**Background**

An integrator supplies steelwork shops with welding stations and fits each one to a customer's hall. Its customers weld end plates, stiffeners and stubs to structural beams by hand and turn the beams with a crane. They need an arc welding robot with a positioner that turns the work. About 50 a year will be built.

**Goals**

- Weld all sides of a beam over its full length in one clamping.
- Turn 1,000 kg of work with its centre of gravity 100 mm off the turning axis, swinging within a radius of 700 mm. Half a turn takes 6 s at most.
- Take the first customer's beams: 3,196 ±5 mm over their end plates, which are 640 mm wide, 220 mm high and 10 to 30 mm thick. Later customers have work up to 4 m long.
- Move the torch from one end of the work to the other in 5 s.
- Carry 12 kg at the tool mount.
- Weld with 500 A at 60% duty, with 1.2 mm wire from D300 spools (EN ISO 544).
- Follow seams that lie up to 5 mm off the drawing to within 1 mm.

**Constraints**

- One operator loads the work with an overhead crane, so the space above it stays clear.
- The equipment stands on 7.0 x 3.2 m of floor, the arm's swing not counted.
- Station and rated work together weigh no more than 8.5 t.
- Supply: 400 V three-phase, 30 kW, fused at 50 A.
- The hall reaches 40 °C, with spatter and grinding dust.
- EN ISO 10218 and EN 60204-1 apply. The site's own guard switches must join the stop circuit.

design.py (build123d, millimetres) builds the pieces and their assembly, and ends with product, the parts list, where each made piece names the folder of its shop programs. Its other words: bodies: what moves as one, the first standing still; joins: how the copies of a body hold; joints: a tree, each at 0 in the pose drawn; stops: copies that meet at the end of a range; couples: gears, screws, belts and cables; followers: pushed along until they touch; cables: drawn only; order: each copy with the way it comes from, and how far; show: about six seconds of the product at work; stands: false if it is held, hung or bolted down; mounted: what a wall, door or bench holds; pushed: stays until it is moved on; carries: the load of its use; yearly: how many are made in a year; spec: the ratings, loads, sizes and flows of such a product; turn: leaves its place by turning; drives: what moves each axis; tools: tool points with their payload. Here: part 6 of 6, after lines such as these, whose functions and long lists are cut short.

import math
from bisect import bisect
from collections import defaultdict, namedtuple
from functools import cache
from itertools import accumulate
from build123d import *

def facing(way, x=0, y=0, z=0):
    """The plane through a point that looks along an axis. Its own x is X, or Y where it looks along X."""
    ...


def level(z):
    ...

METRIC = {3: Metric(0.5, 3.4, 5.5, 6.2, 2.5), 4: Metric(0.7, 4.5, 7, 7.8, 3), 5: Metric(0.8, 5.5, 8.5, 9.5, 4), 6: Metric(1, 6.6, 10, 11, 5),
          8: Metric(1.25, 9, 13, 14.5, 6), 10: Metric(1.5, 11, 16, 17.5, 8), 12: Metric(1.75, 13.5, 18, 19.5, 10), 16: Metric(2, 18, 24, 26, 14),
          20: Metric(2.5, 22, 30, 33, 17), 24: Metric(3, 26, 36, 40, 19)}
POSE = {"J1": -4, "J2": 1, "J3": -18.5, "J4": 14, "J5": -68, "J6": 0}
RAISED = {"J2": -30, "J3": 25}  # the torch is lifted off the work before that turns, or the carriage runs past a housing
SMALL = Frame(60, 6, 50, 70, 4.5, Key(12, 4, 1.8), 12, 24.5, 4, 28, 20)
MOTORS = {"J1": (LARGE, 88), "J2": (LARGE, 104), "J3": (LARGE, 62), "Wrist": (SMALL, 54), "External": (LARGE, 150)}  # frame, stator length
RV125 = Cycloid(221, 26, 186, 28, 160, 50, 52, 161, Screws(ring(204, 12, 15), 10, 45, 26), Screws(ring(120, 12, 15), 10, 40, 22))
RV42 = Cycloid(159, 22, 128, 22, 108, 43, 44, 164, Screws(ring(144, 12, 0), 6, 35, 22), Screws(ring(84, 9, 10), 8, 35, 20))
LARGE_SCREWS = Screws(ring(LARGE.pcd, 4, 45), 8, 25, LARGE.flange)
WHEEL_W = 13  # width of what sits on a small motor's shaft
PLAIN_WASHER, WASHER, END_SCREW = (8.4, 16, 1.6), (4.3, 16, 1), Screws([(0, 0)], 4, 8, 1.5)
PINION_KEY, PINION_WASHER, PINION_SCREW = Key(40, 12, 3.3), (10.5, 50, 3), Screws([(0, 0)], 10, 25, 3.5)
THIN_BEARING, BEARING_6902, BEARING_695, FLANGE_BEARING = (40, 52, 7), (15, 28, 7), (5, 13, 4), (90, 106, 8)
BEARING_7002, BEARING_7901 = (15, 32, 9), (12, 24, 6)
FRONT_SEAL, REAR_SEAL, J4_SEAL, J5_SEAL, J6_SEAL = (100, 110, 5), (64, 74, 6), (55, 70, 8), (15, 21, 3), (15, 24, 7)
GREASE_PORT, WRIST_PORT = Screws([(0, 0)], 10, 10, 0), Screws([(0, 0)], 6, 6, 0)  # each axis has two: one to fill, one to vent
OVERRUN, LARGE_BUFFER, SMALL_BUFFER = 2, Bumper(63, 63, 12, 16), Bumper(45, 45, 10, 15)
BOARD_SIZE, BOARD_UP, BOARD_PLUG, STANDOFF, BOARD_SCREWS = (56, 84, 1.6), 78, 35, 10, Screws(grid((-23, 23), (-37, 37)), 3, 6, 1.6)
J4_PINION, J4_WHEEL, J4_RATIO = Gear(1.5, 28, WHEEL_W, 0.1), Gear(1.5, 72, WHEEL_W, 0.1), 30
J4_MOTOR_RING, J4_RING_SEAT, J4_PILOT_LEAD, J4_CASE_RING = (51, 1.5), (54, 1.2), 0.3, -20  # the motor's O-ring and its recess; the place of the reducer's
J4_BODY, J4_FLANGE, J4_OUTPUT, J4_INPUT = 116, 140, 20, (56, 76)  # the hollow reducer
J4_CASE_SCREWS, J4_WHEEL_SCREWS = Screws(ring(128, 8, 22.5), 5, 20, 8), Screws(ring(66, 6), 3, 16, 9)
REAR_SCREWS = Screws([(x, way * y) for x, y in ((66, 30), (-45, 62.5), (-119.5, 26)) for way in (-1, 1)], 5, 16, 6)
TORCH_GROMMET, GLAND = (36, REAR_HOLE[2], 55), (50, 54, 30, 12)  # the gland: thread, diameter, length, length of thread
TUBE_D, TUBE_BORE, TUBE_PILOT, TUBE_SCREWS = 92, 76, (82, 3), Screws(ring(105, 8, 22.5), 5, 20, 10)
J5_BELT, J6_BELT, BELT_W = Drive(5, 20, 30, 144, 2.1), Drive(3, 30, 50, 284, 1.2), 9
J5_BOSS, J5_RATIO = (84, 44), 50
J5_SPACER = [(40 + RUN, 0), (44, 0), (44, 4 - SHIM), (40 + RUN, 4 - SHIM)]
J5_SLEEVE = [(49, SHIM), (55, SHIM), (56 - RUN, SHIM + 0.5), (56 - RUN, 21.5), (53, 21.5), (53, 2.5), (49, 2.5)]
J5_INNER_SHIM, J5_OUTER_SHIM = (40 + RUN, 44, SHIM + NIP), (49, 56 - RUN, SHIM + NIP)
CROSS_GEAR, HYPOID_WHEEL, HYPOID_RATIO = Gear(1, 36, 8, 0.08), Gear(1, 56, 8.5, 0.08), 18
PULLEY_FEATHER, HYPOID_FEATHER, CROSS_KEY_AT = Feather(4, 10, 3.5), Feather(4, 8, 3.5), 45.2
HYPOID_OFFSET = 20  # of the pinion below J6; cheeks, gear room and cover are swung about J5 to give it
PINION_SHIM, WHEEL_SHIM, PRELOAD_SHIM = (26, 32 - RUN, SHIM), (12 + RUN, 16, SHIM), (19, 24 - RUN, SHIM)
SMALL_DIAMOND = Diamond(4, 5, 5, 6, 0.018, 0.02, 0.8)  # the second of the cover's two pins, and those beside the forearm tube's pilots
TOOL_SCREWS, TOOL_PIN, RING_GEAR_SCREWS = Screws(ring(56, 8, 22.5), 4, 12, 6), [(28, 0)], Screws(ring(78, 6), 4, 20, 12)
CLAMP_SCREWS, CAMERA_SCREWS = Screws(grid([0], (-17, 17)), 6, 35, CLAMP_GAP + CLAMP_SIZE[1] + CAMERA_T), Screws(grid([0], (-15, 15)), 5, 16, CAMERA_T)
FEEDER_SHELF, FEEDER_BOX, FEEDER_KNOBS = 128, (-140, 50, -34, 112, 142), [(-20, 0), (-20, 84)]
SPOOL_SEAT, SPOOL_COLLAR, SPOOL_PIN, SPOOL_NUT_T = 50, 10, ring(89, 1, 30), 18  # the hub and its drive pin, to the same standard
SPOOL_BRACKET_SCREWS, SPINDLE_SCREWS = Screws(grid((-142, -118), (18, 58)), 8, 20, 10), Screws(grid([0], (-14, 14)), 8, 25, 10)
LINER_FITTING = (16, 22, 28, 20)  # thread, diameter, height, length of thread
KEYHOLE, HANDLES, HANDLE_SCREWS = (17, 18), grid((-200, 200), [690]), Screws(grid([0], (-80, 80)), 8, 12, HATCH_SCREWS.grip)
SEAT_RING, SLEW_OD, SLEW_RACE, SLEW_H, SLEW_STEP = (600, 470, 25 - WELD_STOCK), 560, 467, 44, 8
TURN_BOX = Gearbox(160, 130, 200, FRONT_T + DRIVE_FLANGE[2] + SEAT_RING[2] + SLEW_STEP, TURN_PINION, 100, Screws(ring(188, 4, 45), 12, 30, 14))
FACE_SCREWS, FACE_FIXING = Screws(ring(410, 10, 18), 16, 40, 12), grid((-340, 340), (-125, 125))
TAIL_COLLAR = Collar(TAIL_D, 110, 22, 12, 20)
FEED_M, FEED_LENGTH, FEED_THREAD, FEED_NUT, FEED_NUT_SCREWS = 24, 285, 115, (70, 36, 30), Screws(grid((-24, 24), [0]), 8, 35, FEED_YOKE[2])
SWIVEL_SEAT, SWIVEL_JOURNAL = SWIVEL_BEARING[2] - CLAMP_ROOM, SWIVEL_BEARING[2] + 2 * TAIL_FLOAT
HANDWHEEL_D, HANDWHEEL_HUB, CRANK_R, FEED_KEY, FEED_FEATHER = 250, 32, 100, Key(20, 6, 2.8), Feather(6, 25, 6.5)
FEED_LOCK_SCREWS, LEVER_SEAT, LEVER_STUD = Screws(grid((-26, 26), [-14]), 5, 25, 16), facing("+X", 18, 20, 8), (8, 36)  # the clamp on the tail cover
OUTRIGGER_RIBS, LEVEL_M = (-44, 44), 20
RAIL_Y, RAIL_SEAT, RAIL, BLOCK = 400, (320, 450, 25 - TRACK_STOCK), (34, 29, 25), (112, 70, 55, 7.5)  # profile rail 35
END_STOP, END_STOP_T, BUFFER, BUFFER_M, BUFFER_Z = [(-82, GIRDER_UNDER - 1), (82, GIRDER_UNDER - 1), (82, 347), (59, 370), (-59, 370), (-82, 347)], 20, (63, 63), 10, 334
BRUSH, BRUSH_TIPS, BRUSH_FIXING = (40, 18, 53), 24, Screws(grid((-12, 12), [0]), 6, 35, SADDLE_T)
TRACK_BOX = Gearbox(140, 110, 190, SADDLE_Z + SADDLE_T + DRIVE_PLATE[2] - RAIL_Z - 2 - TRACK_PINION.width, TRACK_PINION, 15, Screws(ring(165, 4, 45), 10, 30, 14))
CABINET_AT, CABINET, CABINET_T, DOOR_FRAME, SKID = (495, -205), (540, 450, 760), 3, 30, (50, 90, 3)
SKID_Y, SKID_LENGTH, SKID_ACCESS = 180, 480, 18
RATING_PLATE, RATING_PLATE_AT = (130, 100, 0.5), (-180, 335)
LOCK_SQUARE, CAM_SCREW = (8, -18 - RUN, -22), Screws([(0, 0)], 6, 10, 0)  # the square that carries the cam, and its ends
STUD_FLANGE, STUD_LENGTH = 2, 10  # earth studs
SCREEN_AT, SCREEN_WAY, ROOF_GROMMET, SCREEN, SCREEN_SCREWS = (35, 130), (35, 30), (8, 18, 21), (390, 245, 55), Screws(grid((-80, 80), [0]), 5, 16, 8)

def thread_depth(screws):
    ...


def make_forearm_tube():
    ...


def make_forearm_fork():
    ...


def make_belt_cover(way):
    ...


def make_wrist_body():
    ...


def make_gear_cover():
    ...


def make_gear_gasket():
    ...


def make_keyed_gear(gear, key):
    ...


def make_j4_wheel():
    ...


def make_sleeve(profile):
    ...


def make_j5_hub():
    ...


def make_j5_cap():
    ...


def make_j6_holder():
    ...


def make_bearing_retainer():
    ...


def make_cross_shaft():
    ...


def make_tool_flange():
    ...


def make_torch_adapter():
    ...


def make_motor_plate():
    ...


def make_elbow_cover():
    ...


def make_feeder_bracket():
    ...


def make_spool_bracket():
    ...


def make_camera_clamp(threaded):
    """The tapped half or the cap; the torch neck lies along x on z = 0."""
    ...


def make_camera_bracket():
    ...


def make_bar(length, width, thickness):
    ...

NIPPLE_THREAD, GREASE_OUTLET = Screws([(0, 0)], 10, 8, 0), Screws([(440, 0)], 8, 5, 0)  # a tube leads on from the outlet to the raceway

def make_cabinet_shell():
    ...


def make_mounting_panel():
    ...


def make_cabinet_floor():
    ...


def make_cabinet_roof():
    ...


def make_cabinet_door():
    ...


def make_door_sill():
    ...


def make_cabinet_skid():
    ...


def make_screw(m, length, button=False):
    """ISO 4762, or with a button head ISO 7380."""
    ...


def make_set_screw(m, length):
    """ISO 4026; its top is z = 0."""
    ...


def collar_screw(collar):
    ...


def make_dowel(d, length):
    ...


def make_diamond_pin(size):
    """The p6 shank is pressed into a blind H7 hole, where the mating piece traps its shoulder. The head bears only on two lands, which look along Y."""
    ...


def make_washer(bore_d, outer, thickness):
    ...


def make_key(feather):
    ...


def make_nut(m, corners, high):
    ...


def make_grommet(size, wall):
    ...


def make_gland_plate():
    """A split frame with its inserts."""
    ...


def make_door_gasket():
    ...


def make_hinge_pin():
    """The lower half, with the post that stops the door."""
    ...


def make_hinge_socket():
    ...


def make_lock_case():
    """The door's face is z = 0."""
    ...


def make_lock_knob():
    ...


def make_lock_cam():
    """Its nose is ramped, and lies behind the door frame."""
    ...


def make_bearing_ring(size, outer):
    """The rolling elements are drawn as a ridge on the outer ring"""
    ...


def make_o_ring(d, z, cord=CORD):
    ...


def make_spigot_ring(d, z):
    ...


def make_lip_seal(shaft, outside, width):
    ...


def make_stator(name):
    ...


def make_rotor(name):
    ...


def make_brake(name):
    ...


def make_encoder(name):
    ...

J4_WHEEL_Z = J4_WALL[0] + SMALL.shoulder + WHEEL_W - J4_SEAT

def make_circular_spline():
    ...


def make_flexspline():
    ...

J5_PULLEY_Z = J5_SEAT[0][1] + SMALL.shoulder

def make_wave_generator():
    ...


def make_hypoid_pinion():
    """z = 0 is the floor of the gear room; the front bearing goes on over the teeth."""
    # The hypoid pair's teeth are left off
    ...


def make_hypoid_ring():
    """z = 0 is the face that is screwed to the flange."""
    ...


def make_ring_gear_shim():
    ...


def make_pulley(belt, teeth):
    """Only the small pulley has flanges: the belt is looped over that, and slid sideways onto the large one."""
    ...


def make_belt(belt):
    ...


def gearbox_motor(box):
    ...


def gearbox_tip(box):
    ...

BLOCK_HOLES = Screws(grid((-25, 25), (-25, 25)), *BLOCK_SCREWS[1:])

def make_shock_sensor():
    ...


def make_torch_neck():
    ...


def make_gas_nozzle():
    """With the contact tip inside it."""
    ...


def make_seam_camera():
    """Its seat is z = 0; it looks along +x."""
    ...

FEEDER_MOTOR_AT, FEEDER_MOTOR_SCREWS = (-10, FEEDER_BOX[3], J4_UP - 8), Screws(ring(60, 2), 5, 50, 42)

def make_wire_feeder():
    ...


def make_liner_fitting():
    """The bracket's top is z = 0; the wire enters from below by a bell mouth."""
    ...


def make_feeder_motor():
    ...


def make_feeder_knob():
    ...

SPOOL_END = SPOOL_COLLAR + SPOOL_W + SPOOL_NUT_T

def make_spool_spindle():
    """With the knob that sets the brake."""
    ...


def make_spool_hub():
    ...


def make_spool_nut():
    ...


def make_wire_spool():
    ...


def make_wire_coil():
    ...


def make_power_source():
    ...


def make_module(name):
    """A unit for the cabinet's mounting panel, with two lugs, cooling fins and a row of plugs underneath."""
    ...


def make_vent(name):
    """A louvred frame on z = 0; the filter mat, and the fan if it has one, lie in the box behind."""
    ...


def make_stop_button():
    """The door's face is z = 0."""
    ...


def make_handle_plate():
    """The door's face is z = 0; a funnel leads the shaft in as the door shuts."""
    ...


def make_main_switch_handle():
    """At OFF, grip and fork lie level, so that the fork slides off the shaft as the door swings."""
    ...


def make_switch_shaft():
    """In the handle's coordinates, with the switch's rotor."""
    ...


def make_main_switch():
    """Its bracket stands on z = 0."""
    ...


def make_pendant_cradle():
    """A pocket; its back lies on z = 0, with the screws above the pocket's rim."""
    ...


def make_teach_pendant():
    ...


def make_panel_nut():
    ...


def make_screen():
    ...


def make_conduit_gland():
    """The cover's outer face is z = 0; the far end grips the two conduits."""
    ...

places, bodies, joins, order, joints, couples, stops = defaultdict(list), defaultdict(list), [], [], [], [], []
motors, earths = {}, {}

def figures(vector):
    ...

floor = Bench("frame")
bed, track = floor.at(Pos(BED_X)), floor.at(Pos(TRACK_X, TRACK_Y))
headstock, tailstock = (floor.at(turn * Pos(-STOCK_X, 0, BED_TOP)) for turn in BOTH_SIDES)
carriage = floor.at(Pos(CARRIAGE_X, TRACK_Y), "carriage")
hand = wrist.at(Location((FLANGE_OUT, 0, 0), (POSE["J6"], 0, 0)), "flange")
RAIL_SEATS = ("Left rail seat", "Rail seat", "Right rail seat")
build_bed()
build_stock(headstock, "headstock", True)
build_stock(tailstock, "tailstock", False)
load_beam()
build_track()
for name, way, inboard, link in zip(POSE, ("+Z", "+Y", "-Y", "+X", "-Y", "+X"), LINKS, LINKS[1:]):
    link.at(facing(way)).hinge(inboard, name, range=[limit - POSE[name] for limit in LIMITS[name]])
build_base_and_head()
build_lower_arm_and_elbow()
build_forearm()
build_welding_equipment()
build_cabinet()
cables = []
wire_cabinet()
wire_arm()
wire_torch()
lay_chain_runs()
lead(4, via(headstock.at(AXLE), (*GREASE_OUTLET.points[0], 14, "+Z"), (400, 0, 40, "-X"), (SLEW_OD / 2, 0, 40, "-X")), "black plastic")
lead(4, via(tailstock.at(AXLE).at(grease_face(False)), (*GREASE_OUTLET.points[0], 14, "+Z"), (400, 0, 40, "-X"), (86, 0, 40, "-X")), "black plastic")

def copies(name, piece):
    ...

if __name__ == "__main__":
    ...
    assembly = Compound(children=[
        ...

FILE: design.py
        *copies("J4 reducer O-ring", make_spigot_ring(J4_BODY, J4_CASE_RING)),  # J4 reducer O-ring
        *copies("J4 motor O-ring", make_o_ring(sum(J4_MOTOR_RING), 0, J4_MOTOR_RING[1])),  # J4 motor O-ring
        *copies("J4 wheel", make_j4_wheel()),  # J4 wheel
        *copies("J4 seal", make_lip_seal(*J4_SEAL)),  # J4 seal
        *copies("Wrist plug", make_set_screw(WRIST_PORT.m, WRIST_PORT.length)),  # Wrist plug
        *copies("Wrist motor stator", make_stator("Wrist")),  # Wrist motor stator
        *copies("Wrist motor rotor", make_rotor("Wrist")),  # Wrist motor rotor
        *copies("Wrist motor brake", make_brake("Wrist")),  # Wrist motor brake
        *copies("Wrist motor encoder", make_encoder("Wrist")),  # Wrist motor encoder
        *copies("J4 pinion", make_keyed_gear(J4_PINION, SMALL.key)),  # J4 pinion
        *copies("End washer", make_washer(*WASHER)),  # End washer
        *copies("Elbow cover", make_elbow_cover()),  # Elbow cover
        *copies("Torch grommet", make_grommet(TORCH_GROMMET, REAR_SCREWS.grip)),  # Torch grommet
        *copies("Conduit gland", make_conduit_gland()),  # Conduit gland
        *copies("Gland nut", make_nut(GLAND[0], 66, 5)),  # Gland nut
        *copies("Forearm tube", make_forearm_tube()),  # Forearm tube
        *copies("Forearm fork", make_forearm_fork()),  # Forearm fork
        *copies("Wrist body", make_wrist_body()),  # Wrist body
        *copies("Rear seal", make_lip_seal(*REAR_SEAL)),  # Rear seal
        *copies("Hypoid pinion", make_hypoid_pinion()),  # Hypoid pinion
        *copies("Bearing 7002 inner ring", make_bearing_ring(BEARING_7002, False)),  # Bearing 7002 inner ring
        *copies("Bearing 7002 outer ring", make_bearing_ring(BEARING_7002, True)),  # Bearing 7002 outer ring
        *copies("Bearing 7901 inner ring", make_bearing_ring(BEARING_7901, False)),  # Bearing 7901 inner ring
        *copies("Bearing 7901 outer ring", make_bearing_ring(BEARING_7901, True)),  # Bearing 7901 outer ring
        *copies("Pinion shim", make_washer(*PINION_SHIM)),  # Pinion shim
        *copies("Wheel shim", make_washer(*WHEEL_SHIM)),  # Wheel shim
        *copies("Preload shim", make_washer(*PRELOAD_SHIM)),  # Preload shim
        *copies("Hypoid key", make_key(HYPOID_FEATHER)),  # Hypoid key
        *copies("Hypoid wheel", make_keyed_gear(HYPOID_WHEEL, SMALL.key)),  # Hypoid wheel
        *copies("Tool flange", make_tool_flange()),  # Tool flange
        *copies("Flange bearing inner ring", make_bearing_ring(FLANGE_BEARING, False)),  # Flange bearing inner ring
        *copies("Flange bearing outer ring", make_bearing_ring(FLANGE_BEARING, True)),  # Flange bearing outer ring
        *copies("Hypoid ring gear", make_hypoid_ring()),  # Hypoid ring gear
        *copies("Ring gear shim", make_ring_gear_shim()),  # Ring gear shim
        *copies("Bearing retainer", make_bearing_retainer()),  # Bearing retainer
        *copies("Front seal", make_lip_seal(*FRONT_SEAL)),  # Front seal
        *copies("Small dowel", make_dowel(4, 10)),  # Small dowel
        *copies("Small diamond pin", make_diamond_pin(SMALL_DIAMOND)),  # Small diamond pin
        *copies("Gear cover", make_gear_cover()),  # Gear cover
        *copies("Gear gasket", make_gear_gasket()),  # Gear gasket
        *copies("Thin bearing inner ring", make_bearing_ring(THIN_BEARING, False)),  # Thin bearing inner ring
        *copies("Thin bearing outer ring", make_bearing_ring(THIN_BEARING, True)),  # Thin bearing outer ring
        *copies("J5 spacer", make_sleeve(J5_SPACER)),  # J5 spacer
        *copies("J5 inner shim", make_washer(*J5_INNER_SHIM)),  # J5 inner shim
        *copies("J5 outer shim", make_washer(*J5_OUTER_SHIM)),  # J5 outer shim
        *copies("J5 hub", make_j5_hub()),  # J5 hub
        *copies("Bearing 695 inner ring", make_bearing_ring(BEARING_695, False)),  # Bearing 695 inner ring
        *copies("Bearing 695 outer ring", make_bearing_ring(BEARING_695, True)),  # Bearing 695 outer ring
        *copies("J5 sleeve", make_sleeve(J5_SLEEVE)),  # J5 sleeve
        *copies("J5 flexspline", make_flexspline()),  # J5 flexspline
        *copies("J5 circular spline", make_circular_spline()),  # J5 circular spline
        *copies("J5 wave generator", make_wave_generator()),  # J5 wave generator
        *copies("Bearing 6902 inner ring", make_bearing_ring(BEARING_6902, False)),  # Bearing 6902 inner ring
        *copies("Bearing 6902 outer ring", make_bearing_ring(BEARING_6902, True)),  # Bearing 6902 outer ring
        *copies("J5 cap", make_j5_cap()),  # J5 cap
        *copies("J5 seal", make_lip_seal(*J5_SEAL)),  # J5 seal
        *copies("Pulley key", make_key(PULLEY_FEATHER)),  # Pulley key
        *copies("J5 large pulley", make_pulley(J5_BELT, J5_BELT.large)),  # J5 large pulley
        *copies("Motor plate", make_motor_plate()),  # Motor plate
        *copies("J5 small pulley", make_pulley(J5_BELT, J5_BELT.small)),  # J5 small pulley
        *copies("J5 belt", make_belt(J5_BELT)),  # J5 belt
        *copies("J5 belt cover", make_belt_cover(1)),  # J5 belt cover
        *copies("J6 holder", make_j6_holder()),  # J6 holder
        *copies("J6 seal", make_lip_seal(*J6_SEAL)),  # J6 seal
        *copies("Sealed 6902 inner ring", make_bearing_ring(BEARING_6902, False)),  # Sealed 6902 inner ring
        *copies("Sealed 6902 outer ring", make_bearing_ring(BEARING_6902, True)),  # Sealed 6902 outer ring
        *copies("Cross shaft", make_cross_shaft()),  # Cross shaft
        *copies("J6 large pulley", make_pulley(J6_BELT, J6_BELT.large)),  # J6 large pulley
        *copies("J6 small pulley", make_pulley(J6_BELT, J6_BELT.small)),  # J6 small pulley
        *copies("J6 belt", make_belt(J6_BELT)),  # J6 belt
        *copies("J6 belt cover", make_belt_cover(-1)),  # J6 belt cover
        *copies("Torch adapter", make_torch_adapter()),  # Torch adapter
        *copies("Shock sensor", make_shock_sensor()),  # Shock sensor
        *copies("Torch neck", make_torch_neck()),  # Torch neck
        *copies("Gas nozzle", make_gas_nozzle()),  # Gas nozzle
        *copies("Camera bracket", make_camera_bracket()),  # Camera bracket
        *copies("Seam camera", make_seam_camera()),  # Seam camera
        *copies("Camera clamp", make_camera_clamp(True)),  # Camera clamp
        *copies("Clamp cap", make_camera_clamp(False)),  # Clamp cap
        *copies("Feeder bracket", make_feeder_bracket()),  # Feeder bracket
        *copies("Wire feeder", make_wire_feeder()),  # Wire feeder
        *copies("Feeder knob", make_feeder_knob()),  # Feeder knob
        *copies("Feeder motor", make_feeder_motor()),  # Feeder motor
        *copies("Spool bracket", make_spool_bracket()),  # Spool bracket
        *copies("Liner fitting", make_liner_fitting()),  # Liner fitting
        *copies("Liner nut", make_nut(LINER_FITTING[0], 25, 6)),  # Liner nut
        *copies("Spool spindle", make_spool_spindle()),  # Spool spindle
        *copies("Spool hub", make_spool_hub()),  # Spool hub
        *copies("Wire spool", make_wire_spool()),  # Wire spool
        *copies("Welding wire", make_wire_coil()),  # Welding wire
        *copies("Spool nut", make_spool_nut()),  # Spool nut
        *copies("Power source", make_power_source()),  # Power source
        *copies("Cabinet floor", make_cabinet_floor()),  # Cabinet floor
        *copies("Cabinet skid", make_cabinet_skid()),  # Cabinet skid
        *copies("Cabinet shell", make_cabinet_shell()),  # Cabinet shell
        *copies("Weld nut", make_nut(5, 11.5, 4)),  # Weld nut
        *copies("Mounting panel", make_mounting_panel()),  # Mounting panel
        *copies("Cabinet roof", make_cabinet_roof()),  # Cabinet roof
        *copies("Door sill", make_door_sill()),  # Door sill
        *copies("Hinge pin", make_hinge_pin()),  # Hinge pin
        *copies("Blind grommet", make_grommet((0, SKID_ACCESS, SKID_ACCESS + 4), CABINET_T)),  # Blind grommet
        *copies("Gland plate", make_gland_plate()),  # Gland plate
        *copies("Main switch", make_main_switch()),  # Main switch
        *copies("Switch shaft", make_switch_shaft()),  # Switch shaft
        *copies("Roof grommet", make_grommet(ROOF_GROMMET, CABINET_T)),  # Roof grommet
        *copies("Arm amplifier", make_module("Arm amplifier")),  # Arm amplifier
        *copies("Axis amplifier", make_module("Axis amplifier")),  # Axis amplifier
        *copies("Processor rack", make_module("Processor rack")),  # Processor rack
        *copies("Power supply", make_module("Power supply")),  # Power supply
        *copies("Contactor", make_module("Contactor")),  # Contactor
        *copies("Circuit breakers", make_module("Circuit breakers")),  # Circuit breakers
        *copies("Braking resistor", make_module("Braking resistor")),  # Braking resistor
        *copies("Filter fan", make_vent("Filter fan")),  # Filter fan
        *copies("Vent nut", make_nut(5, 9.2, 4.7)),  # Vent nut
        *copies("Outlet filter", make_vent("Outlet filter")),  # Outlet filter
        *copies("Cabinet door", make_cabinet_door()),  # Cabinet door
        *copies("Hinge socket", make_hinge_socket()),  # Hinge socket
        *copies("Door gasket", make_door_gasket()),  # Door gasket
        *copies("Rating plate", make_bar(*RATING_PLATE)),  # Rating plate
        *copies("Lock case", make_lock_case()),  # Lock case
        *copies("Lock knob", make_lock_knob()),  # Lock knob
        *copies("Lock cam", make_lock_cam()),  # Lock cam
        *copies("Handle plate", make_handle_plate()),  # Handle plate
        *copies("Main switch handle", make_main_switch_handle()),  # Main switch handle
        *copies("Panel nut", make_panel_nut()),  # Panel nut
        *copies("Stop button", make_stop_button()),  # Stop button
        *copies("Pendant cradle", make_pendant_cradle()),  # Pendant cradle
        *copies("Teach pendant", make_teach_pendant()),  # Teach pendant
        *copies("Screen", make_screen()),  # Screen
        *copies("Screw M3x6", make_screw(3, 6)),  # Screw M3x6
        *copies("Screw M3x10", make_screw(3, 10)),  # Screw M3x10
        *copies("Screw M3x12", make_screw(3, 12)),  # Screw M3x12
        *copies("Screw M3x16", make_screw(3, 16)),  # Screw M3x16
        *copies("Screw M3x25", make_screw(3, 25)),  # Screw M3x25
        *copies("Screw M4x8", make_screw(4, 8)),  # Screw M4x8
        *copies("Screw M4x10", make_screw(4, 10)),  # Screw M4x10
        *copies("Screw M4x12", make_screw(4, 12)),  # Screw M4x12
        *copies("Screw M4x14", make_screw(4, 14)),  # Screw M4x14
        *copies("Screw M4x20", make_screw(4, 20)),  # Screw M4x20
        *copies("Screw M5x10", make_screw(5, 10)),  # Screw M5x10
        *copies("Screw M5x12", make_screw(5, 12)),  # Screw M5x12
        *copies("Screw M5x16", make_screw(5, 16)),  # Screw M5x16
        *copies("Screw M5x20", make_screw(5, 20)),  # Screw M5x20
        *copies("Screw M5x25", make_screw(5, 25)),  # Screw M5x25
        *copies("Screw M5x30", make_screw(5, 30)),  # Screw M5x30
        *copies("Screw M5x50", make_screw(5, 50)),  # Screw M5x50
        *copies("Screw M6x12", make_screw(6, 12)),  # Screw M6x12
        *copies("Screw M6x20", make_screw(6, 20)),  # Screw M6x20
        *copies("Screw M6x25", make_screw(6, 25)),  # Screw M6x25
        *copies("Screw M6x30", make_screw(6, 30)),  # Screw M6x30
        *copies("Screw M6x35", make_screw(6, 35)),  # Screw M6x35
        *copies("Screw M6x45", make_screw(6, 45)),  # Screw M6x45
        *copies("Screw M8x20", make_screw(8, 20)),  # Screw M8x20
        *copies("Screw M8x25", make_screw(8, 25)),  # Screw M8x25
        *copies("Screw M8x30", make_screw(8, 30)),  # Screw M8x30
        *copies("Screw M8x35", make_screw(8, 35)),  # Screw M8x35
        *copies("Screw M8x120", make_screw(8, 120)),  # Screw M8x120
        *copies("Screw M10x16", make_screw(10, 16)),  # Screw M10x16
        *copies("Screw M10x30", make_screw(10, 30)),  # Screw M10x30
        *copies("Screw M10x40", make_screw(10, 40)),  # Screw M10x40
        *copies("Screw M10x45", make_screw(10, 45)),  # Screw M10x45
        *copies("Screw M12x20", make_screw(12, 20)),  # Screw M12x20
        *copies("Screw M12x30", make_screw(12, 30)),  # Screw M12x30
        *copies("Screw M12x40", make_screw(12, 40)),  # Screw M12x40
        *copies("Screw M12x45", make_screw(12, 45)),  # Screw M12x45
        *copies("Screw M16x40", make_screw(16, 40)),  # Screw M16x40
        *copies("Screw M16x50", make_screw(16, 50)),  # Screw M16x50
        *copies("Screw M16x55", make_screw(16, 55)),  # Screw M16x55
        *copies("Screw M16x90", make_screw(16, 90)),  # Screw M16x90
        *copies("Screw M20x40", make_screw(20, 40)),  # Screw M20x40
        *copies("Screw M20x70", make_screw(20, 70)),  # Screw M20x70
        *copies("Screw M20x240", make_screw(20, 240)),  # Screw M20x240
        *copies("Button screw M4x8", make_screw(4, 8, True)),  # Button screw M4x8
        *copies("Button screw M5x12", make_screw(5, 12, True)),  # Button screw M5x12
        *copies("Button screw M5x16", make_screw(5, 16, True)),  # Button screw M5x16
        *copies("Button screw M6x10", make_screw(6, 10, True)),  # Button screw M6x10
        *copies("Button screw M8x12", make_screw(8, 12, True)),  # Button screw M8x12
        *copies("Button screw M10x25", make_screw(10, 25, True)),  # Button screw M10x25
        *copies("Set screw M12x20", make_set_screw(12, 20)),  # Set screw M12x20
        *copies("Set screw M6x20", make_set_screw(6, 20)),  # Set screw M6x20
        *copies("Set screw M16x60", make_set_screw(16, 60)),  # Set screw M16x60
    ])


def listed_threads(name):
    return {"threads": THREADS[name]} if name in THREADS else {}


def made(material, finish, *names):
    return {name: {"folder": name.lower().replace(" ", "_"), "material": material, "finish": finish, **listed_threads(name)} for name in names}


def bought(what, finish, grams, material="steel", **words):
    """The pieces of one bought unit, by their masses."""
    return {name: {"bought": what, "finish": finish, "material": material, "grams": mass, **listed_threads(name), **words} for name, mass in grams.items()}


def threads(plane, points, m, depth, male=False, pitch=None):
    return [{"male": male, "d": m, "pitch": pitch or METRIC[m].pitch, "from": figures(plane.from_local_coords((x, y, 0))), "to": figures(plane.from_local_coords((x, y, -depth)))} for x, y in points]


def tapped(plane, screws, depth=0):
    return threads(plane, screws.points, screws.m, depth or thread_depth(screws))


def servo(size, what, *grams, fitted="24 V brake and absolute encoder"):
    what = f"AC servo motor {what}, 400 V, with shaft seal, {fitted}"
    return {**bought(what, "black paint", {f"{size} motor {part}": mass for part, mass in zip(("stator", "rotor", "brake", "encoder"), grams)}),
            **bought(what, "black rubber", {f"{size} motor O-ring": 1.3} if size in POSE else {}, "rubber NBR")}


def cycloid(name, size, unit, *grams):
    what = f"cycloidal reducer size {size}, {unit.ratio}:1, with its seals"
    return {**bought(what, "blackened steel", {f"{name} {part}": mass for part, mass in zip(("case", "carrier", "main bearing", "input gear"), grams)}),
            **bought(what, "black rubber", {f"{name} case O-ring": 2, f"{name} face O-ring": 0.7}, "rubber NBR")}


def gearbox(name, box, *grams):
    return bought(f"planetary gearbox size {box.square}, {box.ratio}:1", "black paint", {f"{name} gearbox {part}": mass for part, mass in zip(("case", "output", "input"), grams)})


def bearing(name, what, inner, outer):
    return bought(what, "steel", {f"{name} inner ring": inner, f"{name} outer ring": outer})


def parallel_key(name, feather, grams):
    return bought(f"parallel key DIN6885 A {feather.width} x {feather.width} x {feather.length}", "steel", {name: grams})


MIDDLE = [(0, 0)]
THREADS = {
    **{f"{size} motor rotor": threads(level(frame.tip), MIDDLE, frame.end_screw, 2.5 * frame.end_screw) for size, (frame, _) in MOTORS.items()},
    **{f"{name} reducer carrier": tapped(level(unit.face), unit.output_screws) for name, unit in (("Large", RV125), ("Small", RV42))},
    **{f"{name} gearbox case": tapped(gearbox_motor(box), LARGE_SCREWS, -20) for name, box in (("Track", TRACK_BOX), ("Turn", TURN_BOX))},
    **{f"{name} gearbox output": tapped(level(gearbox_tip(box)), PINION_SCREW, 26) for name, box in (("Track", TRACK_BOX), ("Turn", TURN_BOX))},
    "J4 reducer output": tapped(level(J4_OUTPUT), TUBE_SCREWS, 11.5),
    "J4 wave generator": tapped(facing("-Z", z=J4_WHEEL_Z), J4_WHEEL_SCREWS),
    "J5 wave generator": tapped(level(J5_PULLEY_Z + WHEEL_W - 0.5), END_SCREW, 10),
    "Hypoid ring gear": tapped(level(0), RING_GEAR_SCREWS),
    "Slewing inner ring": tapped(level(SLEW_STEP + SLEW_H), FACE_SCREWS),
    "Rail block": tapped(level(BLOCK[2]), BLOCK_HOLES, 12),
    "Rack brush": tapped(level(0), BRUSH_FIXING),
    "Wire feeder": tapped(facing("+Y", *FEEDER_MOTOR_AT), FEEDER_MOTOR_SCREWS) + threads(level(FEEDER_SHELF + FEEDER_BOX[4]), FEEDER_KNOBS, 8, 20),
    "Feeder knob": threads(level(0), MIDDLE, 8, 15, True),
    "Seam camera": tapped(facing("-Z"), CAMERA_SCREWS),
    "Spool spindle": tapped(facing("-Z"), SPINDLE_SCREWS),
    "Spool hub": threads(level(SPOOL_END), MIDDLE, SPOOL_SEAT, SPOOL_NUT_T + 8, True, 3),
    **{name: threads(level(0), MIDDLE, size.m, size.stud, True) for name, size in (("Large buffer", LARGE_BUFFER), ("Small buffer", SMALL_BUFFER))},
    "Wrist plug": threads(level(0), MIDDLE, WRIST_PORT.m, WRIST_PORT.length, True),
    "Lock knob": tapped(facing("-Z", z=LOCK_SQUARE[2]), CAM_SCREW),
    "Spool nut": threads(level(SPOOL_NUT_T), MIDDLE, SPOOL_SEAT, SPOOL_NUT_T, pitch=3),
    "T-slot nut": threads(level(14), MIDDLE, 20, 28),
    "Bow handle": tapped(facing("-Z"), HANDLE_SCREWS),
    "Spindle collar": threads(collar_screw(TAIL_COLLAR), MIDDLE, TAIL_COLLAR.m, TAIL_COLLAR.screw),
    "Feed nut": threads(level(FEED_NUT[2]), MIDDLE, FEED_M, FEED_NUT[2]) + tapped(level(FEED_NUT[2]), FEED_NUT_SCREWS),
    "Feed lock": threads(LEVER_SEAT.offset(-LEVER_STUD[1] / 2), MIDDLE, LEVER_STUD[0], LEVER_STUD[1] / 2),
    "Lock lever": threads(level(0), MIDDLE, *LEVER_STUD, True),
    "Feed screw": threads(level(FEED_THREAD), MIDDLE, FEED_M, FEED_THREAD - SWIVEL_JOURNAL, True),
    "Levelling foot": threads(level(135), MIDDLE, LEVEL_M, 100, True),
    "Buffer": threads(level(0), MIDDLE, BUFFER_M, END_STOP_T, True),
    "Grease fitting": threads(level(0), MIDDLE, GREASE_OUTLET.m, GREASE_OUTLET.length, True),
    "Earth stud": threads(level(STUD_FLANGE + STUD_LENGTH), MIDDLE, 6, STUD_LENGTH, True),
    "Earth nut": threads(level(6), MIDDLE, 6, 6),
    "Weld nut": threads(level(4), MIDDLE, 5, 4),
    "Conduit gland": threads(level(0), MIDDLE, GLAND[0], GLAND[3], True, 1.5),
    "Gland nut": threads(level(5), MIDDLE, GLAND[0], 5, pitch=1.5),
    "Liner fitting": threads(level(0), MIDDLE, LINER_FITTING[0], LINER_FITTING[3], True, 1.5),
    "Liner nut": threads(level(6), MIDDLE, LINER_FITTING[0], 6, pitch=1.5),
    "Grease plug": threads(level(0), MIDDLE, 10, 8, True),
    "Grease nipple": threads(level(0), MIDDLE, 10, 8, True),
    "Standoff": threads(level(0), MIDDLE, 3, 4, True) + threads(level(STANDOFF), MIDDLE, 3, 7),
    "Lock case": threads(level(0), MIDDLE, 22, 18, True, 1.5),
    "Stop button": threads(level(0), MIDDLE, 22, 14, True, 1.5),
    "Panel nut": threads(level(6), MIDDLE, 22, 6, pitch=1.5),
}
S235, BLUE, SLATE, DARK, GREY = "mild steel S235", "#0f5fd6 paint", "#46546a paint", "#2f3540 paint", "#8b8f8e paint"
TORCH = "air-cooled robot MAG torch 500 A, insulated, with shock sensor"
SPOOL = "welding wire G3Si1 1.2 mm on a D300 spool"
SPOOL_HUB = "spool holder for D300 spools, with a friction brake of 1 N m"
MAIN_SWITCH = "main switch 400 V 63 A, with pinned 6 mm square shaft, bracket and terminal covers"
J4_REDUCER = f"large-bore strain wave reducer size 32, {J4_RATIO}:1, with sealed crossed roller bearing, case seal and pin holes"

product = {
    "name": "Arc welding robot on a track, with positioner",
    "yearly": 50,
    "pieces": {
        **made(S235, "#d9dccf paint", "Bed pad", "Bed side", "Bulkhead", "Bed rib", "Slot channel"),
        **made(S235, "#7a6650 steel", "Bed strip", "Bed edge"),
        **made(S235, SLATE, "Housing foot", "Housing front", "Housing side", "Housing back", "Gusset", "Toe rib", "Seat ring", "Service cover",
               "Faceplate", "Shelf back", "Shelf rib", "Tail front", "Tail cover"),
        **made(S235, "steel", "Faceplate hub", "Clamping strip", "Shelf", "Tail spindle", "Tail flange"),
        **made(S235, "#c9cbc8 paint", "Track girder", "Track tie", *RAIL_SEATS, "Outrigger", "Outrigger rib", "Chain tray", "Tray sleeper"),
        **made(S235, "#f0d010 paint", "Track cover", "End stop"),
        **made(S235, DARK, "Saddle", "Deck bearer", "Striker", "Deck", "Chain bracket", "Riser foot", "Riser tube", "Riser top", "Cabinet skid", "Spool bracket"),
        **made(S235, GREY, "Cabinet floor", "Cabinet shell", "Cabinet roof", "Cabinet door", "Door sill", "Mounting panel"),
        **made(S235, "zinc steel", "Motor plate", "Pinion washer"),
        **made(S235, BLUE, "Connector plate", "Elbow cover", "Feeder bracket"),
        **made(S235, "blackened steel", "Drive plate", "Drive flange", "Tail pillar", "Tail plate", "Feed yoke", "Swivel cap"),
        **made("alloy steel 42CrMo4", "blackened steel", "Stop dog"),
        **made("phosphor bronze", "bronze", "Feed nut"),
        **made("steel C45", "blackened steel", "Toe clamp", "Stop bar", "Side stop", "Feed screw", "J5 hub", "J5 spacer", "J6 holder", "Tool flange"),
        **made("alloy steel 42CrMo4", "steel", "Track pinion", "Turn pinion", "J4 pinion", "J4 wheel", "Hypoid wheel", "Cross shaft"),
        **made("ductile iron", BLUE, "Arm base", "Lower arm"),
        **made("ductile iron GJS-600", BLUE, "Turning head"),
        **made("aluminium A356", BLUE, "Elbow housing", "Forearm tube", "Forearm fork", "J5 belt cover", "J6 belt cover", "Wrist body"),
        **made("aluminium 6061-T6", BLUE, "Gear cover", "Bearing retainer"),
        **made("aluminium 6061-T6", "aluminium", "J5 cap", "J5 sleeve", "Torch adapter"),
        **made("aluminium 6061-T6", "black anodised aluminium", "Camera clamp", "Clamp cap", "Harness guide"),
        **made("aluminium 5052-H32", "black anodised aluminium", "Camera bracket"),
        **made("copper", "copper", "Return stub", "Return bar"),
        **made("phenolic laminate", "brown plastic", "Pickup holder"),
        **made("spring steel", "steel", "Pickup spring"),
        **made("FR4", "green plastic", "Battery board"),
        **made("card", "card", "Gear gasket"),
        **servo("J1", "0.9 kW 5.7 N m, to 6000 rpm", 4000, 1600, 1500, 400),
        **servo("J2", "1.3 kW 8.3 N m, to 6000 rpm", 5100, 2000, 1500, 400),
        **servo("J3", "0.5 kW 3.2 N m, to 6000 rpm", 2500, 1000, 1500, 400),
        **servo("Wrist", "200 W 0.64 N m, to 6000 rpm", 650, 300, 450, 100),
        **servo("External", "2 kW 9.6 N m, to 3000 rpm", 7500, 3100, 1500, 400, fitted="24 V brake of 12 N m and batteryless absolute encoder for 4096 turns"),
        **cycloid("Large reducer", 125, RV125, 5200, 7400, 650, 450),
        **cycloid("Small reducer", 42, RV42, 2300, 2800, 400, 400),
        **gearbox("Track", TRACK_BOX, 9000, 5500, 600),
        **gearbox("Turn", TURN_BOX, 13000, 8000, 600),
        **bought(J4_REDUCER, "blackened steel", {"J4 reducer case": 1700, "J4 reducer output": 1900, "J4 wave generator": 900}),
        **bought(J4_REDUCER, "black rubber", {"J4 reducer O-ring": 1.4}, "rubber NBR"),
        **bought(f"high-torque strain wave cup set size 20, {J5_RATIO}:1", "steel", {"J5 circular spline": 100, "J5 flexspline": 50, "J5 wave generator": 140}),
        **bought(f"hypoid reducer set {HYPOID_RATIO}:1, offset {HYPOID_OFFSET}, lapped pair with its shim", "steel", {"Hypoid pinion": 45, "Hypoid ring gear": 670, "Ring gear shim": 14}),
        **bought("shim ring 26 x 32, picked from 0.3 to 0.7", "steel", {"Pinion shim": 1}),
        **bought("shim ring 19 x 24, picked from 0.3 to 0.7", "steel", {"Preload shim": 0.6}),
        **bought("shim ring 12 x 16 x 0.5", "steel", {"Wheel shim": 0.3}),
        **bought("shim ring 40 x 44, picked from 0.3 to 0.8 in steps of 0.01", "steel", {"J5 inner shim": 1}),
        **bought("shim ring 49 x 56, picked from 0.3 to 0.8 in steps of 0.01", "steel", {"J5 outer shim": 2.3}),
        **bought("timing pulley HTD 5M, 20 teeth", "aluminium", {"J5 small pulley": 22}, "aluminium"),
        **bought("timing pulley HTD 5M, 30 teeth, without flanges", "aluminium", {"J5 large pulley": 52}, "aluminium"),
        **bought("timing pulley HTD 3M, 30 teeth", "aluminium", {"J6 small pulley": 18}, "aluminium"),
        **bought("timing pulley HTD 3M, 50 teeth, without flanges", "aluminium", {"J6 large pulley": 54}, "aluminium"),
        **bought("timing belt HTD 720-5M-9", "black rubber", {"J5 belt": 26}, "rubber", flexible=True),
        **bought("timing belt HTD 852-3M-9", "black rubber", {"J6 belt": 19}, "rubber", flexible=True),
        **bearing("Bearing 7002", "angular contact ball bearing 7002 C, 15 x 32 x 9", 11, 19),
        **bearing("Bearing 7901", "angular contact ball bearing 7901 C, 12 x 24 x 6", 4, 7),
        **bearing("Bearing 695", "BEARING 695", 0.9, 1.5),
        **bearing("Bearing 6902", "BEARING 6902", 6, 10),
        **bearing("Sealed 6902", "sealed ball bearing 6902 2RS, 15 x 28 x 7, greased for life", 6, 10),
        **bearing("Swivel bearing", "sealed double-row angular contact ball bearing 3204, 20 x 47 x 20.6", 60, 100),
        **bearing("Thin bearing", "sealed ball bearing 6808, 40 x 52 x 7, clearance C4", 13, 20),
        **bearing("Flange bearing", "crossed roller bearing 90 x 106 x 8", 55, 85),
        **bearing("Slewing", "slewing bearing 560 with internal gear, module 5, 72 teeth", 25000, 23000),
        **bought("profile rail guide 35", "steel", {"Rail": 31000, "Rail block": 1450}),
        **bought("rack module 3, hardened", "blackened steel", {"Rack": 28000}),
        **bought("brass-wire block brush 40 x 53 for a rack, in an aluminium holder tapped M6", "aluminium", {"Rack brush": 125}, "aluminium"),
        **bought("shaft seal 100 x 110 x 5 NBR", "black rubber", {"Front seal": 8}, "rubber NBR"),
        **bought("shaft seal 64 x 74 x 6 NBR", "black rubber", {"Rear seal": 6}, "rubber NBR"),
        **bought("shaft seal 55 x 70 x 8 NBR", "black rubber", {"J4 seal": 20}, "rubber NBR"),
        **bought("shaft seal 15 x 21 x 3 NBR", "black rubber", {"J5 seal": 1}, "rubber NBR"),
        **bought("shaft seal 15 x 24 x 7 NBR", "black rubber", {"J6 seal": 4}, "rubber NBR"),
        **bought("split cable bush 40, for four leads", "black rubber", {"Dress bush": 22}, "rubber"),
        **bought("solid polyurethane buffer 63 x 63, 95 Shore A, 1250 J, on a steel plate with M12 stud", "black rubber", {"Large buffer": 320}, "rubber"),
        **bought("solid polyurethane buffer 45 x 45, 95 Shore A, 460 J, on a steel plate with M10 stud", "black rubber", {"Small buffer": 125}, "rubber"),
        **bought("hardened dowel pin ISO 8734, 20 m6 x 100", "steel", {"Dog pin": 245}),
        **bought("hardened and ground diamond locating pin, shank 14 p6 x 20, head 11.96 x 16 with lands of 2", "steel", {"Base diamond pin": 32}),
        **bought("hardened and ground diamond locating pin, shank 5 p6 x 6, head 3.98 x 5 with lands of 0.8", "steel", {"Small diamond pin": 1.2}),
        **bought("socket screw plug M6, with thread sealant", "zinc steel", {"Wrist plug": 1}),
        **bought("rubber grommet 50 x 60", "black rubber", {"Grommet": 25}, "rubber"),
        **bought("rubber grommet 8 x 18", "black rubber", {"Roof grommet": 2}, "rubber"),
        **bought("blind rubber grommet 18", "black rubber", {"Blind grommet": 3}, "rubber"),
        **bought("split cable entry plate IP54, with strain-relieving inserts", "black plastic", {"Gland plate": 450}, "PA6"),
        **bought("self-adhesive foam gasket 14 x 4", "black rubber", {"Door gasket": 25}, "foam"),
        **bought("lift-off hinge 12 x 60 with a stop at 120 degrees, one leaf to weld and one to screw", GREY, {"Hinge pin": 70, "Hinge socket": 50}),
        **bought("quarter-turn cabinet lock with wing knob", "black paint", {"Lock case": 40, "Lock knob": 60, "Lock cam": 30}, "zinc"),
        **bought("teach pendant 24 V 10 W, with stop button and three-position enabling switch", "grey plastic", {"Teach pendant": 990}, "ABS"),
        **bought("wall cradle for the pendant", "black plastic", {"Pendant cradle": 400}, "ABS"),
        **bought("cellular polyurethane crane buffer 63 x 63, 300 J, M10 stud", "black rubber", {"Buffer": 180}, "rubber"),
        **bought("drag chain 130 x 56, R275", "black plastic", {"Drag chain end": 300, "Drag chain loop": 6400}, "PA6"),
        **bought("self-aligning flange bearing unit UCF216, shaft 80, without set screws", "grey paint", {"Tail bearing": 4500, "Tail bearing insert": 2800}, "cast iron"),
        **bought("set collar DIN705 A 75", "blackened steel", {"Spindle collar": 750}),
        **bought("wrapped bush 75 x 80 x 60, steel-backed PTFE", "steel", {"Tail bush": 270}),
        **bought("slit spindle clamp for a 24 shaft, with adjustable lever M8", "black paint", {"Feed lock": 70, "Lock lever": 60}, "aluminium"),
        **bought("shaft end washer 8.4 x 28 x 3, hardened", "blackened steel", {"Feed washer": 13}),
        **bought("disc handwheel 250 with revolving crank handle, bore 20 with keyway", "black paint", {"Handwheel": 1750}, "aluminium"),
        **bought("loose slot tenon DIN6323 20 x 22", "blackened steel", {"Tenon": 120}),
        **bought("spherical washer with its seat, DIN6319 C and D 17", "blackened steel", {"Spherical washer": 35}),
        **bought("bow handle 160, tapped M8", "black paint", {"Bow handle": 150}, "aluminium"),
        **bought("copper-graphite earthing brush 40 x 32, 300 A, with a 50 mm2 braid", "#6b4a3a plastic", {"Pickup shoe": 350}, "copper graphite"),
        **bought("cable lug 50 mm2, M8", "copper", {"Shunt lug": 30}, "copper"),
        **bought("emergency stop station 68 x 68, two break contacts 24 V", "yellow plastic", {"Stop station": 200}, "PC"),
        **bought("T-slot nut DIN508 M20 x 22", "blackened steel", {"T-slot nut": 150}),
        **bought("levelling foot 80, M20, with anchor lug", "zinc steel", {"Levelling foot": 900}),
        **bought("weld nut DIN929 M5", "steel", {"Weld nut": 2}),
        **bought("flanged weld stud M6 for earthing", "zinc steel", {"Earth stud": 4}),
        **bought("serrated flange lock nut M6", "zinc steel", {"Earth nut": 3}),
        **bought("cable lug 10 mm2, M6", "copper", {"Earth lug": 5}, "copper"),
        **bought("cable lug 95 mm2, M10", "copper", {"Return lug": 75}, "copper"),
        **bought("split cable gland M50 for two conduits", "black plastic", {"Conduit gland": 80}, "PA6"),
        **bought("gland lock nut M50 x 1.5", "black plastic", {"Gland nut": 6}, "PA6"),
        **bought("insulating bulkhead fitting M16 x 1.5 for an 8 mm wire liner, with collet and ceramic inlet", "black plastic", {"Liner fitting": 14}, "PA6"),
        **bought("lock nut M16 x 1.5", "black plastic", {"Liner nut": 2}, "PA6"),
        **bought("rubber grommet 36 x 50", "black rubber", {"Torch grommet": 18}, "rubber"),
        **bought("push-in grease fitting M8 for 4 mm tube", "brass", {"Grease fitting": 9}, "brass"),
        **bought("grease nipple DIN71412 M10", "zinc steel", {"Grease nipple": 15}),
        **bought("screw plug M10 with bonded seal", "zinc steel", {"Grease plug": 8}),
        **bought("washer 4.3 x 16 x 1", "zinc steel", {"End washer": 1.5}),
        **parallel_key("Pulley key", PULLEY_FEATHER, 1.2),
        **parallel_key("Hypoid key", HYPOID_FEATHER, 0.9),
        **parallel_key("Handwheel key", FEED_FEATHER, 6.7),
        **bought("hexagon standoff M3 x 10, male and female", "brass", {"Standoff": 2}, "brass"),
        **bought("lever-locked modular connector size 16B, 690 V 40 A, keyed, with the brakes in a module of their own", GREY, {"Base connector": 620}, "aluminium"),
        **bought("inductive limit switch 24 V", "yellow plastic", {"Limit switch": 180}, "PBT-GF30"),
        **bought(TORCH, "black paint", {"Shock sensor": 700}, "aluminium"),
        **bought(TORCH, "brass", {"Torch neck": 950}, "brass"),

        **bought(TORCH, "copper", {"Gas nozzle": 120}, "copper"),
        **bought("laser seam camera 24 V 8 W", "aluminium", {"Seam camera": 650}, "aluminium"),
        **bought("insulated four-roll wire feeder with 24 V gas valve and a collet for the liner", BLUE, {"Wire feeder": 3200}, "aluminium"),
        **bought("disc motor 24 V 80 W with encoder", "black paint", {"Feeder motor": 1200}),  # its shaft and the feeder's rolls are left off
        **bought("roll pressure knob M8", "aluminium", {"Feeder knob": 50}, "aluminium"),
        **bought(SPOOL_HUB, "zinc steel", {"Spool spindle": 500}),
        **bought(SPOOL_HUB, "black plastic", {"Spool hub": 270}, "PA6"),
        **bought("hand nut M50 x 3", "black plastic", {"Spool nut": 70}, "PA6"),
        **bought(SPOOL, "black plastic", {"Wire spool": 700}, "PS"),
        **bought(SPOOL, "copper", {"Welding wire": 13000}),
        **bought("MAG inverter power source 500 A, 400 V 24 kVA", "#e8680f paint", {"Power source": 42000}),
        **bought("six-axis servo amplifier 400 V 4 kVA, with braking chopper, brake outputs and two-channel safe torque off", "aluminium", {"Arm amplifier": 11000}, "aluminium"),
        **bought("servo amplifier 400 V 2 kW, with built-in braking resistor, brake output and two-channel safe torque off", "aluminium", {"Axis amplifier": 2700}, "aluminium"),
        **bought("aluminium-housed braking resistor 47 ohm, rated 200 W, with thermal cut-out", "aluminium", {"Braking resistor": 550}, "aluminium"),
        **bought("motion processor and safety inputs 24 V 60 W", "zinc steel", {"Processor rack": 3500}),
        **bought("power supply 24 V 20 A", "aluminium", {"Power supply": 1300}, "aluminium"),
        **bought("safety contactor 32 A, 24 V coil, with mirror contact", "grey plastic", {"Contactor": 700}, "PA6"),
        **bought("circuit breakers 40 A, 25 A and 6 A on a rail, with earth terminals", "grey plastic", {"Circuit breakers": 1100}, "PA6"),
        **bought("filter fan 24 V 10 W, 100 m3/h", "grey plastic", {"Filter fan": 900}, "ABS"),
        **bought("outlet filter for a 177 cut-out", "grey plastic", {"Outlet filter": 250}, "ABS"),
        **bought(MAIN_SWITCH, "grey plastic", {"Main switch": 660}, "PA6"),
        **bought(MAIN_SWITCH, "zinc steel", {"Switch shaft": 40}),
        **bought("blank self-adhesive rating plate 130 x 100", "aluminium", {"Rating plate": 18}, "aluminium"),
        **bought("door-interlocking rotary handle for a pinned 6 mm square shaft", "#d9a520 plastic", {"Handle plate": 40, "Main switch handle": 50}, "PA6"),
        **bought("emergency stop button 22 mm, two break contacts", "red plastic", {"Stop button": 80}, "PA6"),
        **bought("panel nut M22 x 1.5", "black plastic", {"Panel nut": 4}, "PA6"),
        **bought("17 inch screen 24 V 25 W, on a foot", "#1d2030 plastic", {"Screen": 3000}, "ABS"),
        **bought("welded steel beam, the work", "#5e454b paint", {"Beam": 350000}, prop=True),
        "Lock nut": {"bought": "ISO4032 M20"},
        "Vent nut": {"bought": "ISO4032 M5"},
        "Plain washer": {"bought": "ISO7089 M8"},
        "Base dowel": {"bought": "ISO2338 12x36"},
        "Datum pin": {"bought": "ISO2338 8x24"},
        "Small dowel": {"bought": "ISO2338 4x10"},
        "J4 motor O-ring": {"bought": "ORING {}x{}".format(*J4_MOTOR_RING)},
        **{name: {"bought": "ISO4762 " + name.split()[-1]} for name in places if name.startswith("Screw")},
        **{name: {"bought": "ISO7380 " + name.split()[-1]} for name in places if name.startswith("Button screw")},
        **{name: {"bought": "ISO4026 " + name.split()[-1]} for name in places if name.startswith("Set screw")},
    },
    "bodies": dict(bodies),
    # "glue" is retaining compound, on three bearings' outer rings and on the tenons' shanks. Screws on the arm and on all drives go in with thread locker.
    "joins": joins,
    # The arm's ranges are its own: the controller keeps it off the work, and off the power source, which J2 would meet at 141 degrees.
    "joints": joints,
    "couples": couples,
    "stops": stops,
    "followers": [{"joint": "stop dog", "between": ["Stop dog-1", "Turning head-1"], "pushed": True},
                  {"joint": "switch shaft", "between": ["Switch shaft-1", "Main switch handle-1"], "pushed": True},
                  {"joint": "tail", "between": ["Swivel bearing inner ring-1", "Feed screw-1", "Feed washer-1"], "pushed": True}],
    # Motor torque x ratio x efficiency, or the reducer's rating where that is less; the amplifier holds "turn" to what the pinion's key bears.
    "drives": [{"joint": axis, "by": motors[axis][2], "rated": rated, "peak": peak, "speed": speed, "brake": True, **({"with": "J5"} if axis == "J6" else {})}
               for axis, rated, peak, speed in (("track", 2900, 8600, 900), ("turn", 1600, 2300, 40), ("J1", 780, 2300, 210), ("J2", 1130, 3000, 210),
                                                ("J3", 412, 1020, 219), ("J4", 33, 93, 435), ("J5", 32, 73, 435), ("J6", 18, 50, 700))],
    "tools": [{"on": "Tool flange-1", "at": hand.point(), "payload_kg": 12}],
    "carries": [{"on": ["Shelf-1", "Shelf-2", "Shelf-3", "Shelf-4"], "newtons": 10000}],
    # Rails
    #   400 V 3~ with earth, fused at 50 A in the shop: drag chain, main switch, breakers; 40 A to the power source, 25 A to the contactors, 6 A to the 24 V supply.
    #   Earth: from the breakers' terminals to studs on cabinet, door, deck, track and headstock; arm, motors and power source have it in their leads.
    #   Drive power: through both contactors in series to the arm amplifier (J1 to J6; peaks of 17, 28, 11 and 3 x 6 A) and two axis amplifiers (track, turn; 21 A peak).
    #   Braking: the arm amplifier's chopper feeds the braking resistor at 780 V, 17 A peak, and watches its cut-out by the same lead; the axis amplifiers have theirs inside.
    #   24 V 20 A: power supply to the fan and the processor rack; from that the screen, camera, pendant, limit switches, contactor coils and the amplifiers' brake outputs.
    #   Welding, 500 A at 39 V and 60% duty on 95 mm2: power source, dress pack, feeder, torch cable, arc, beam, faceplate, stub, two shoes, return bar, return lead.
    #   Encoder backup, 3.6 V: battery board to the signal connector in the base. The track and turn encoders count their 180 and 400 turns without one.
    # Each motor has a power lead (phases, earth, brake) and an encoder lead: J1 to J6 by the two base connectors and the two conduits,
    # the track motor directly, the turn motor through the drag chain. Feeder motor, gas valve and shock sensor hang on the power source's
    # control lead. The four stop buttons (door, pendant, both housings), the enabling switch, the site's guard switches and both limit switches go on two channels
    # to the rack's safety inputs. These drop both contactors, whose mirror contacts they watch, the amplifiers' safe torque off (in their control leads), brakes and arc.
    "cables": cables,
    "order": order,
    "show": [
        {"move": {"main switch": 90}, "seconds": 0.4},
        {"move": {"track": -400, "spool": -90}, "seconds": 1.2, "steady": True},
        {"move": {"J1": 25, **RAISED, "J4": -40, "J5": 30, "J6": 90}, "seconds": 1},
        {"move": {"turn": 180, "track": 1500}, "seconds": 2},
        {"move": {"J1": 0, "J2": 0, "J3": 0, "J4": 0, "J5": 0, "J6": 0}, "seconds": 1},
        {"move": {"track": 1100, "spool": -180}, "seconds": 1.2, "steady": True},
    ],
    "stands": False,  # the floor anchors belong to the site
    "mounted": [copy for copy in bodies["frame"] if copy.startswith(("Bed pad", "Levelling foot", "Tray sleeper"))],
    "spec": {"grams": 6700000, "volts": 400, "watts": 30000},
}
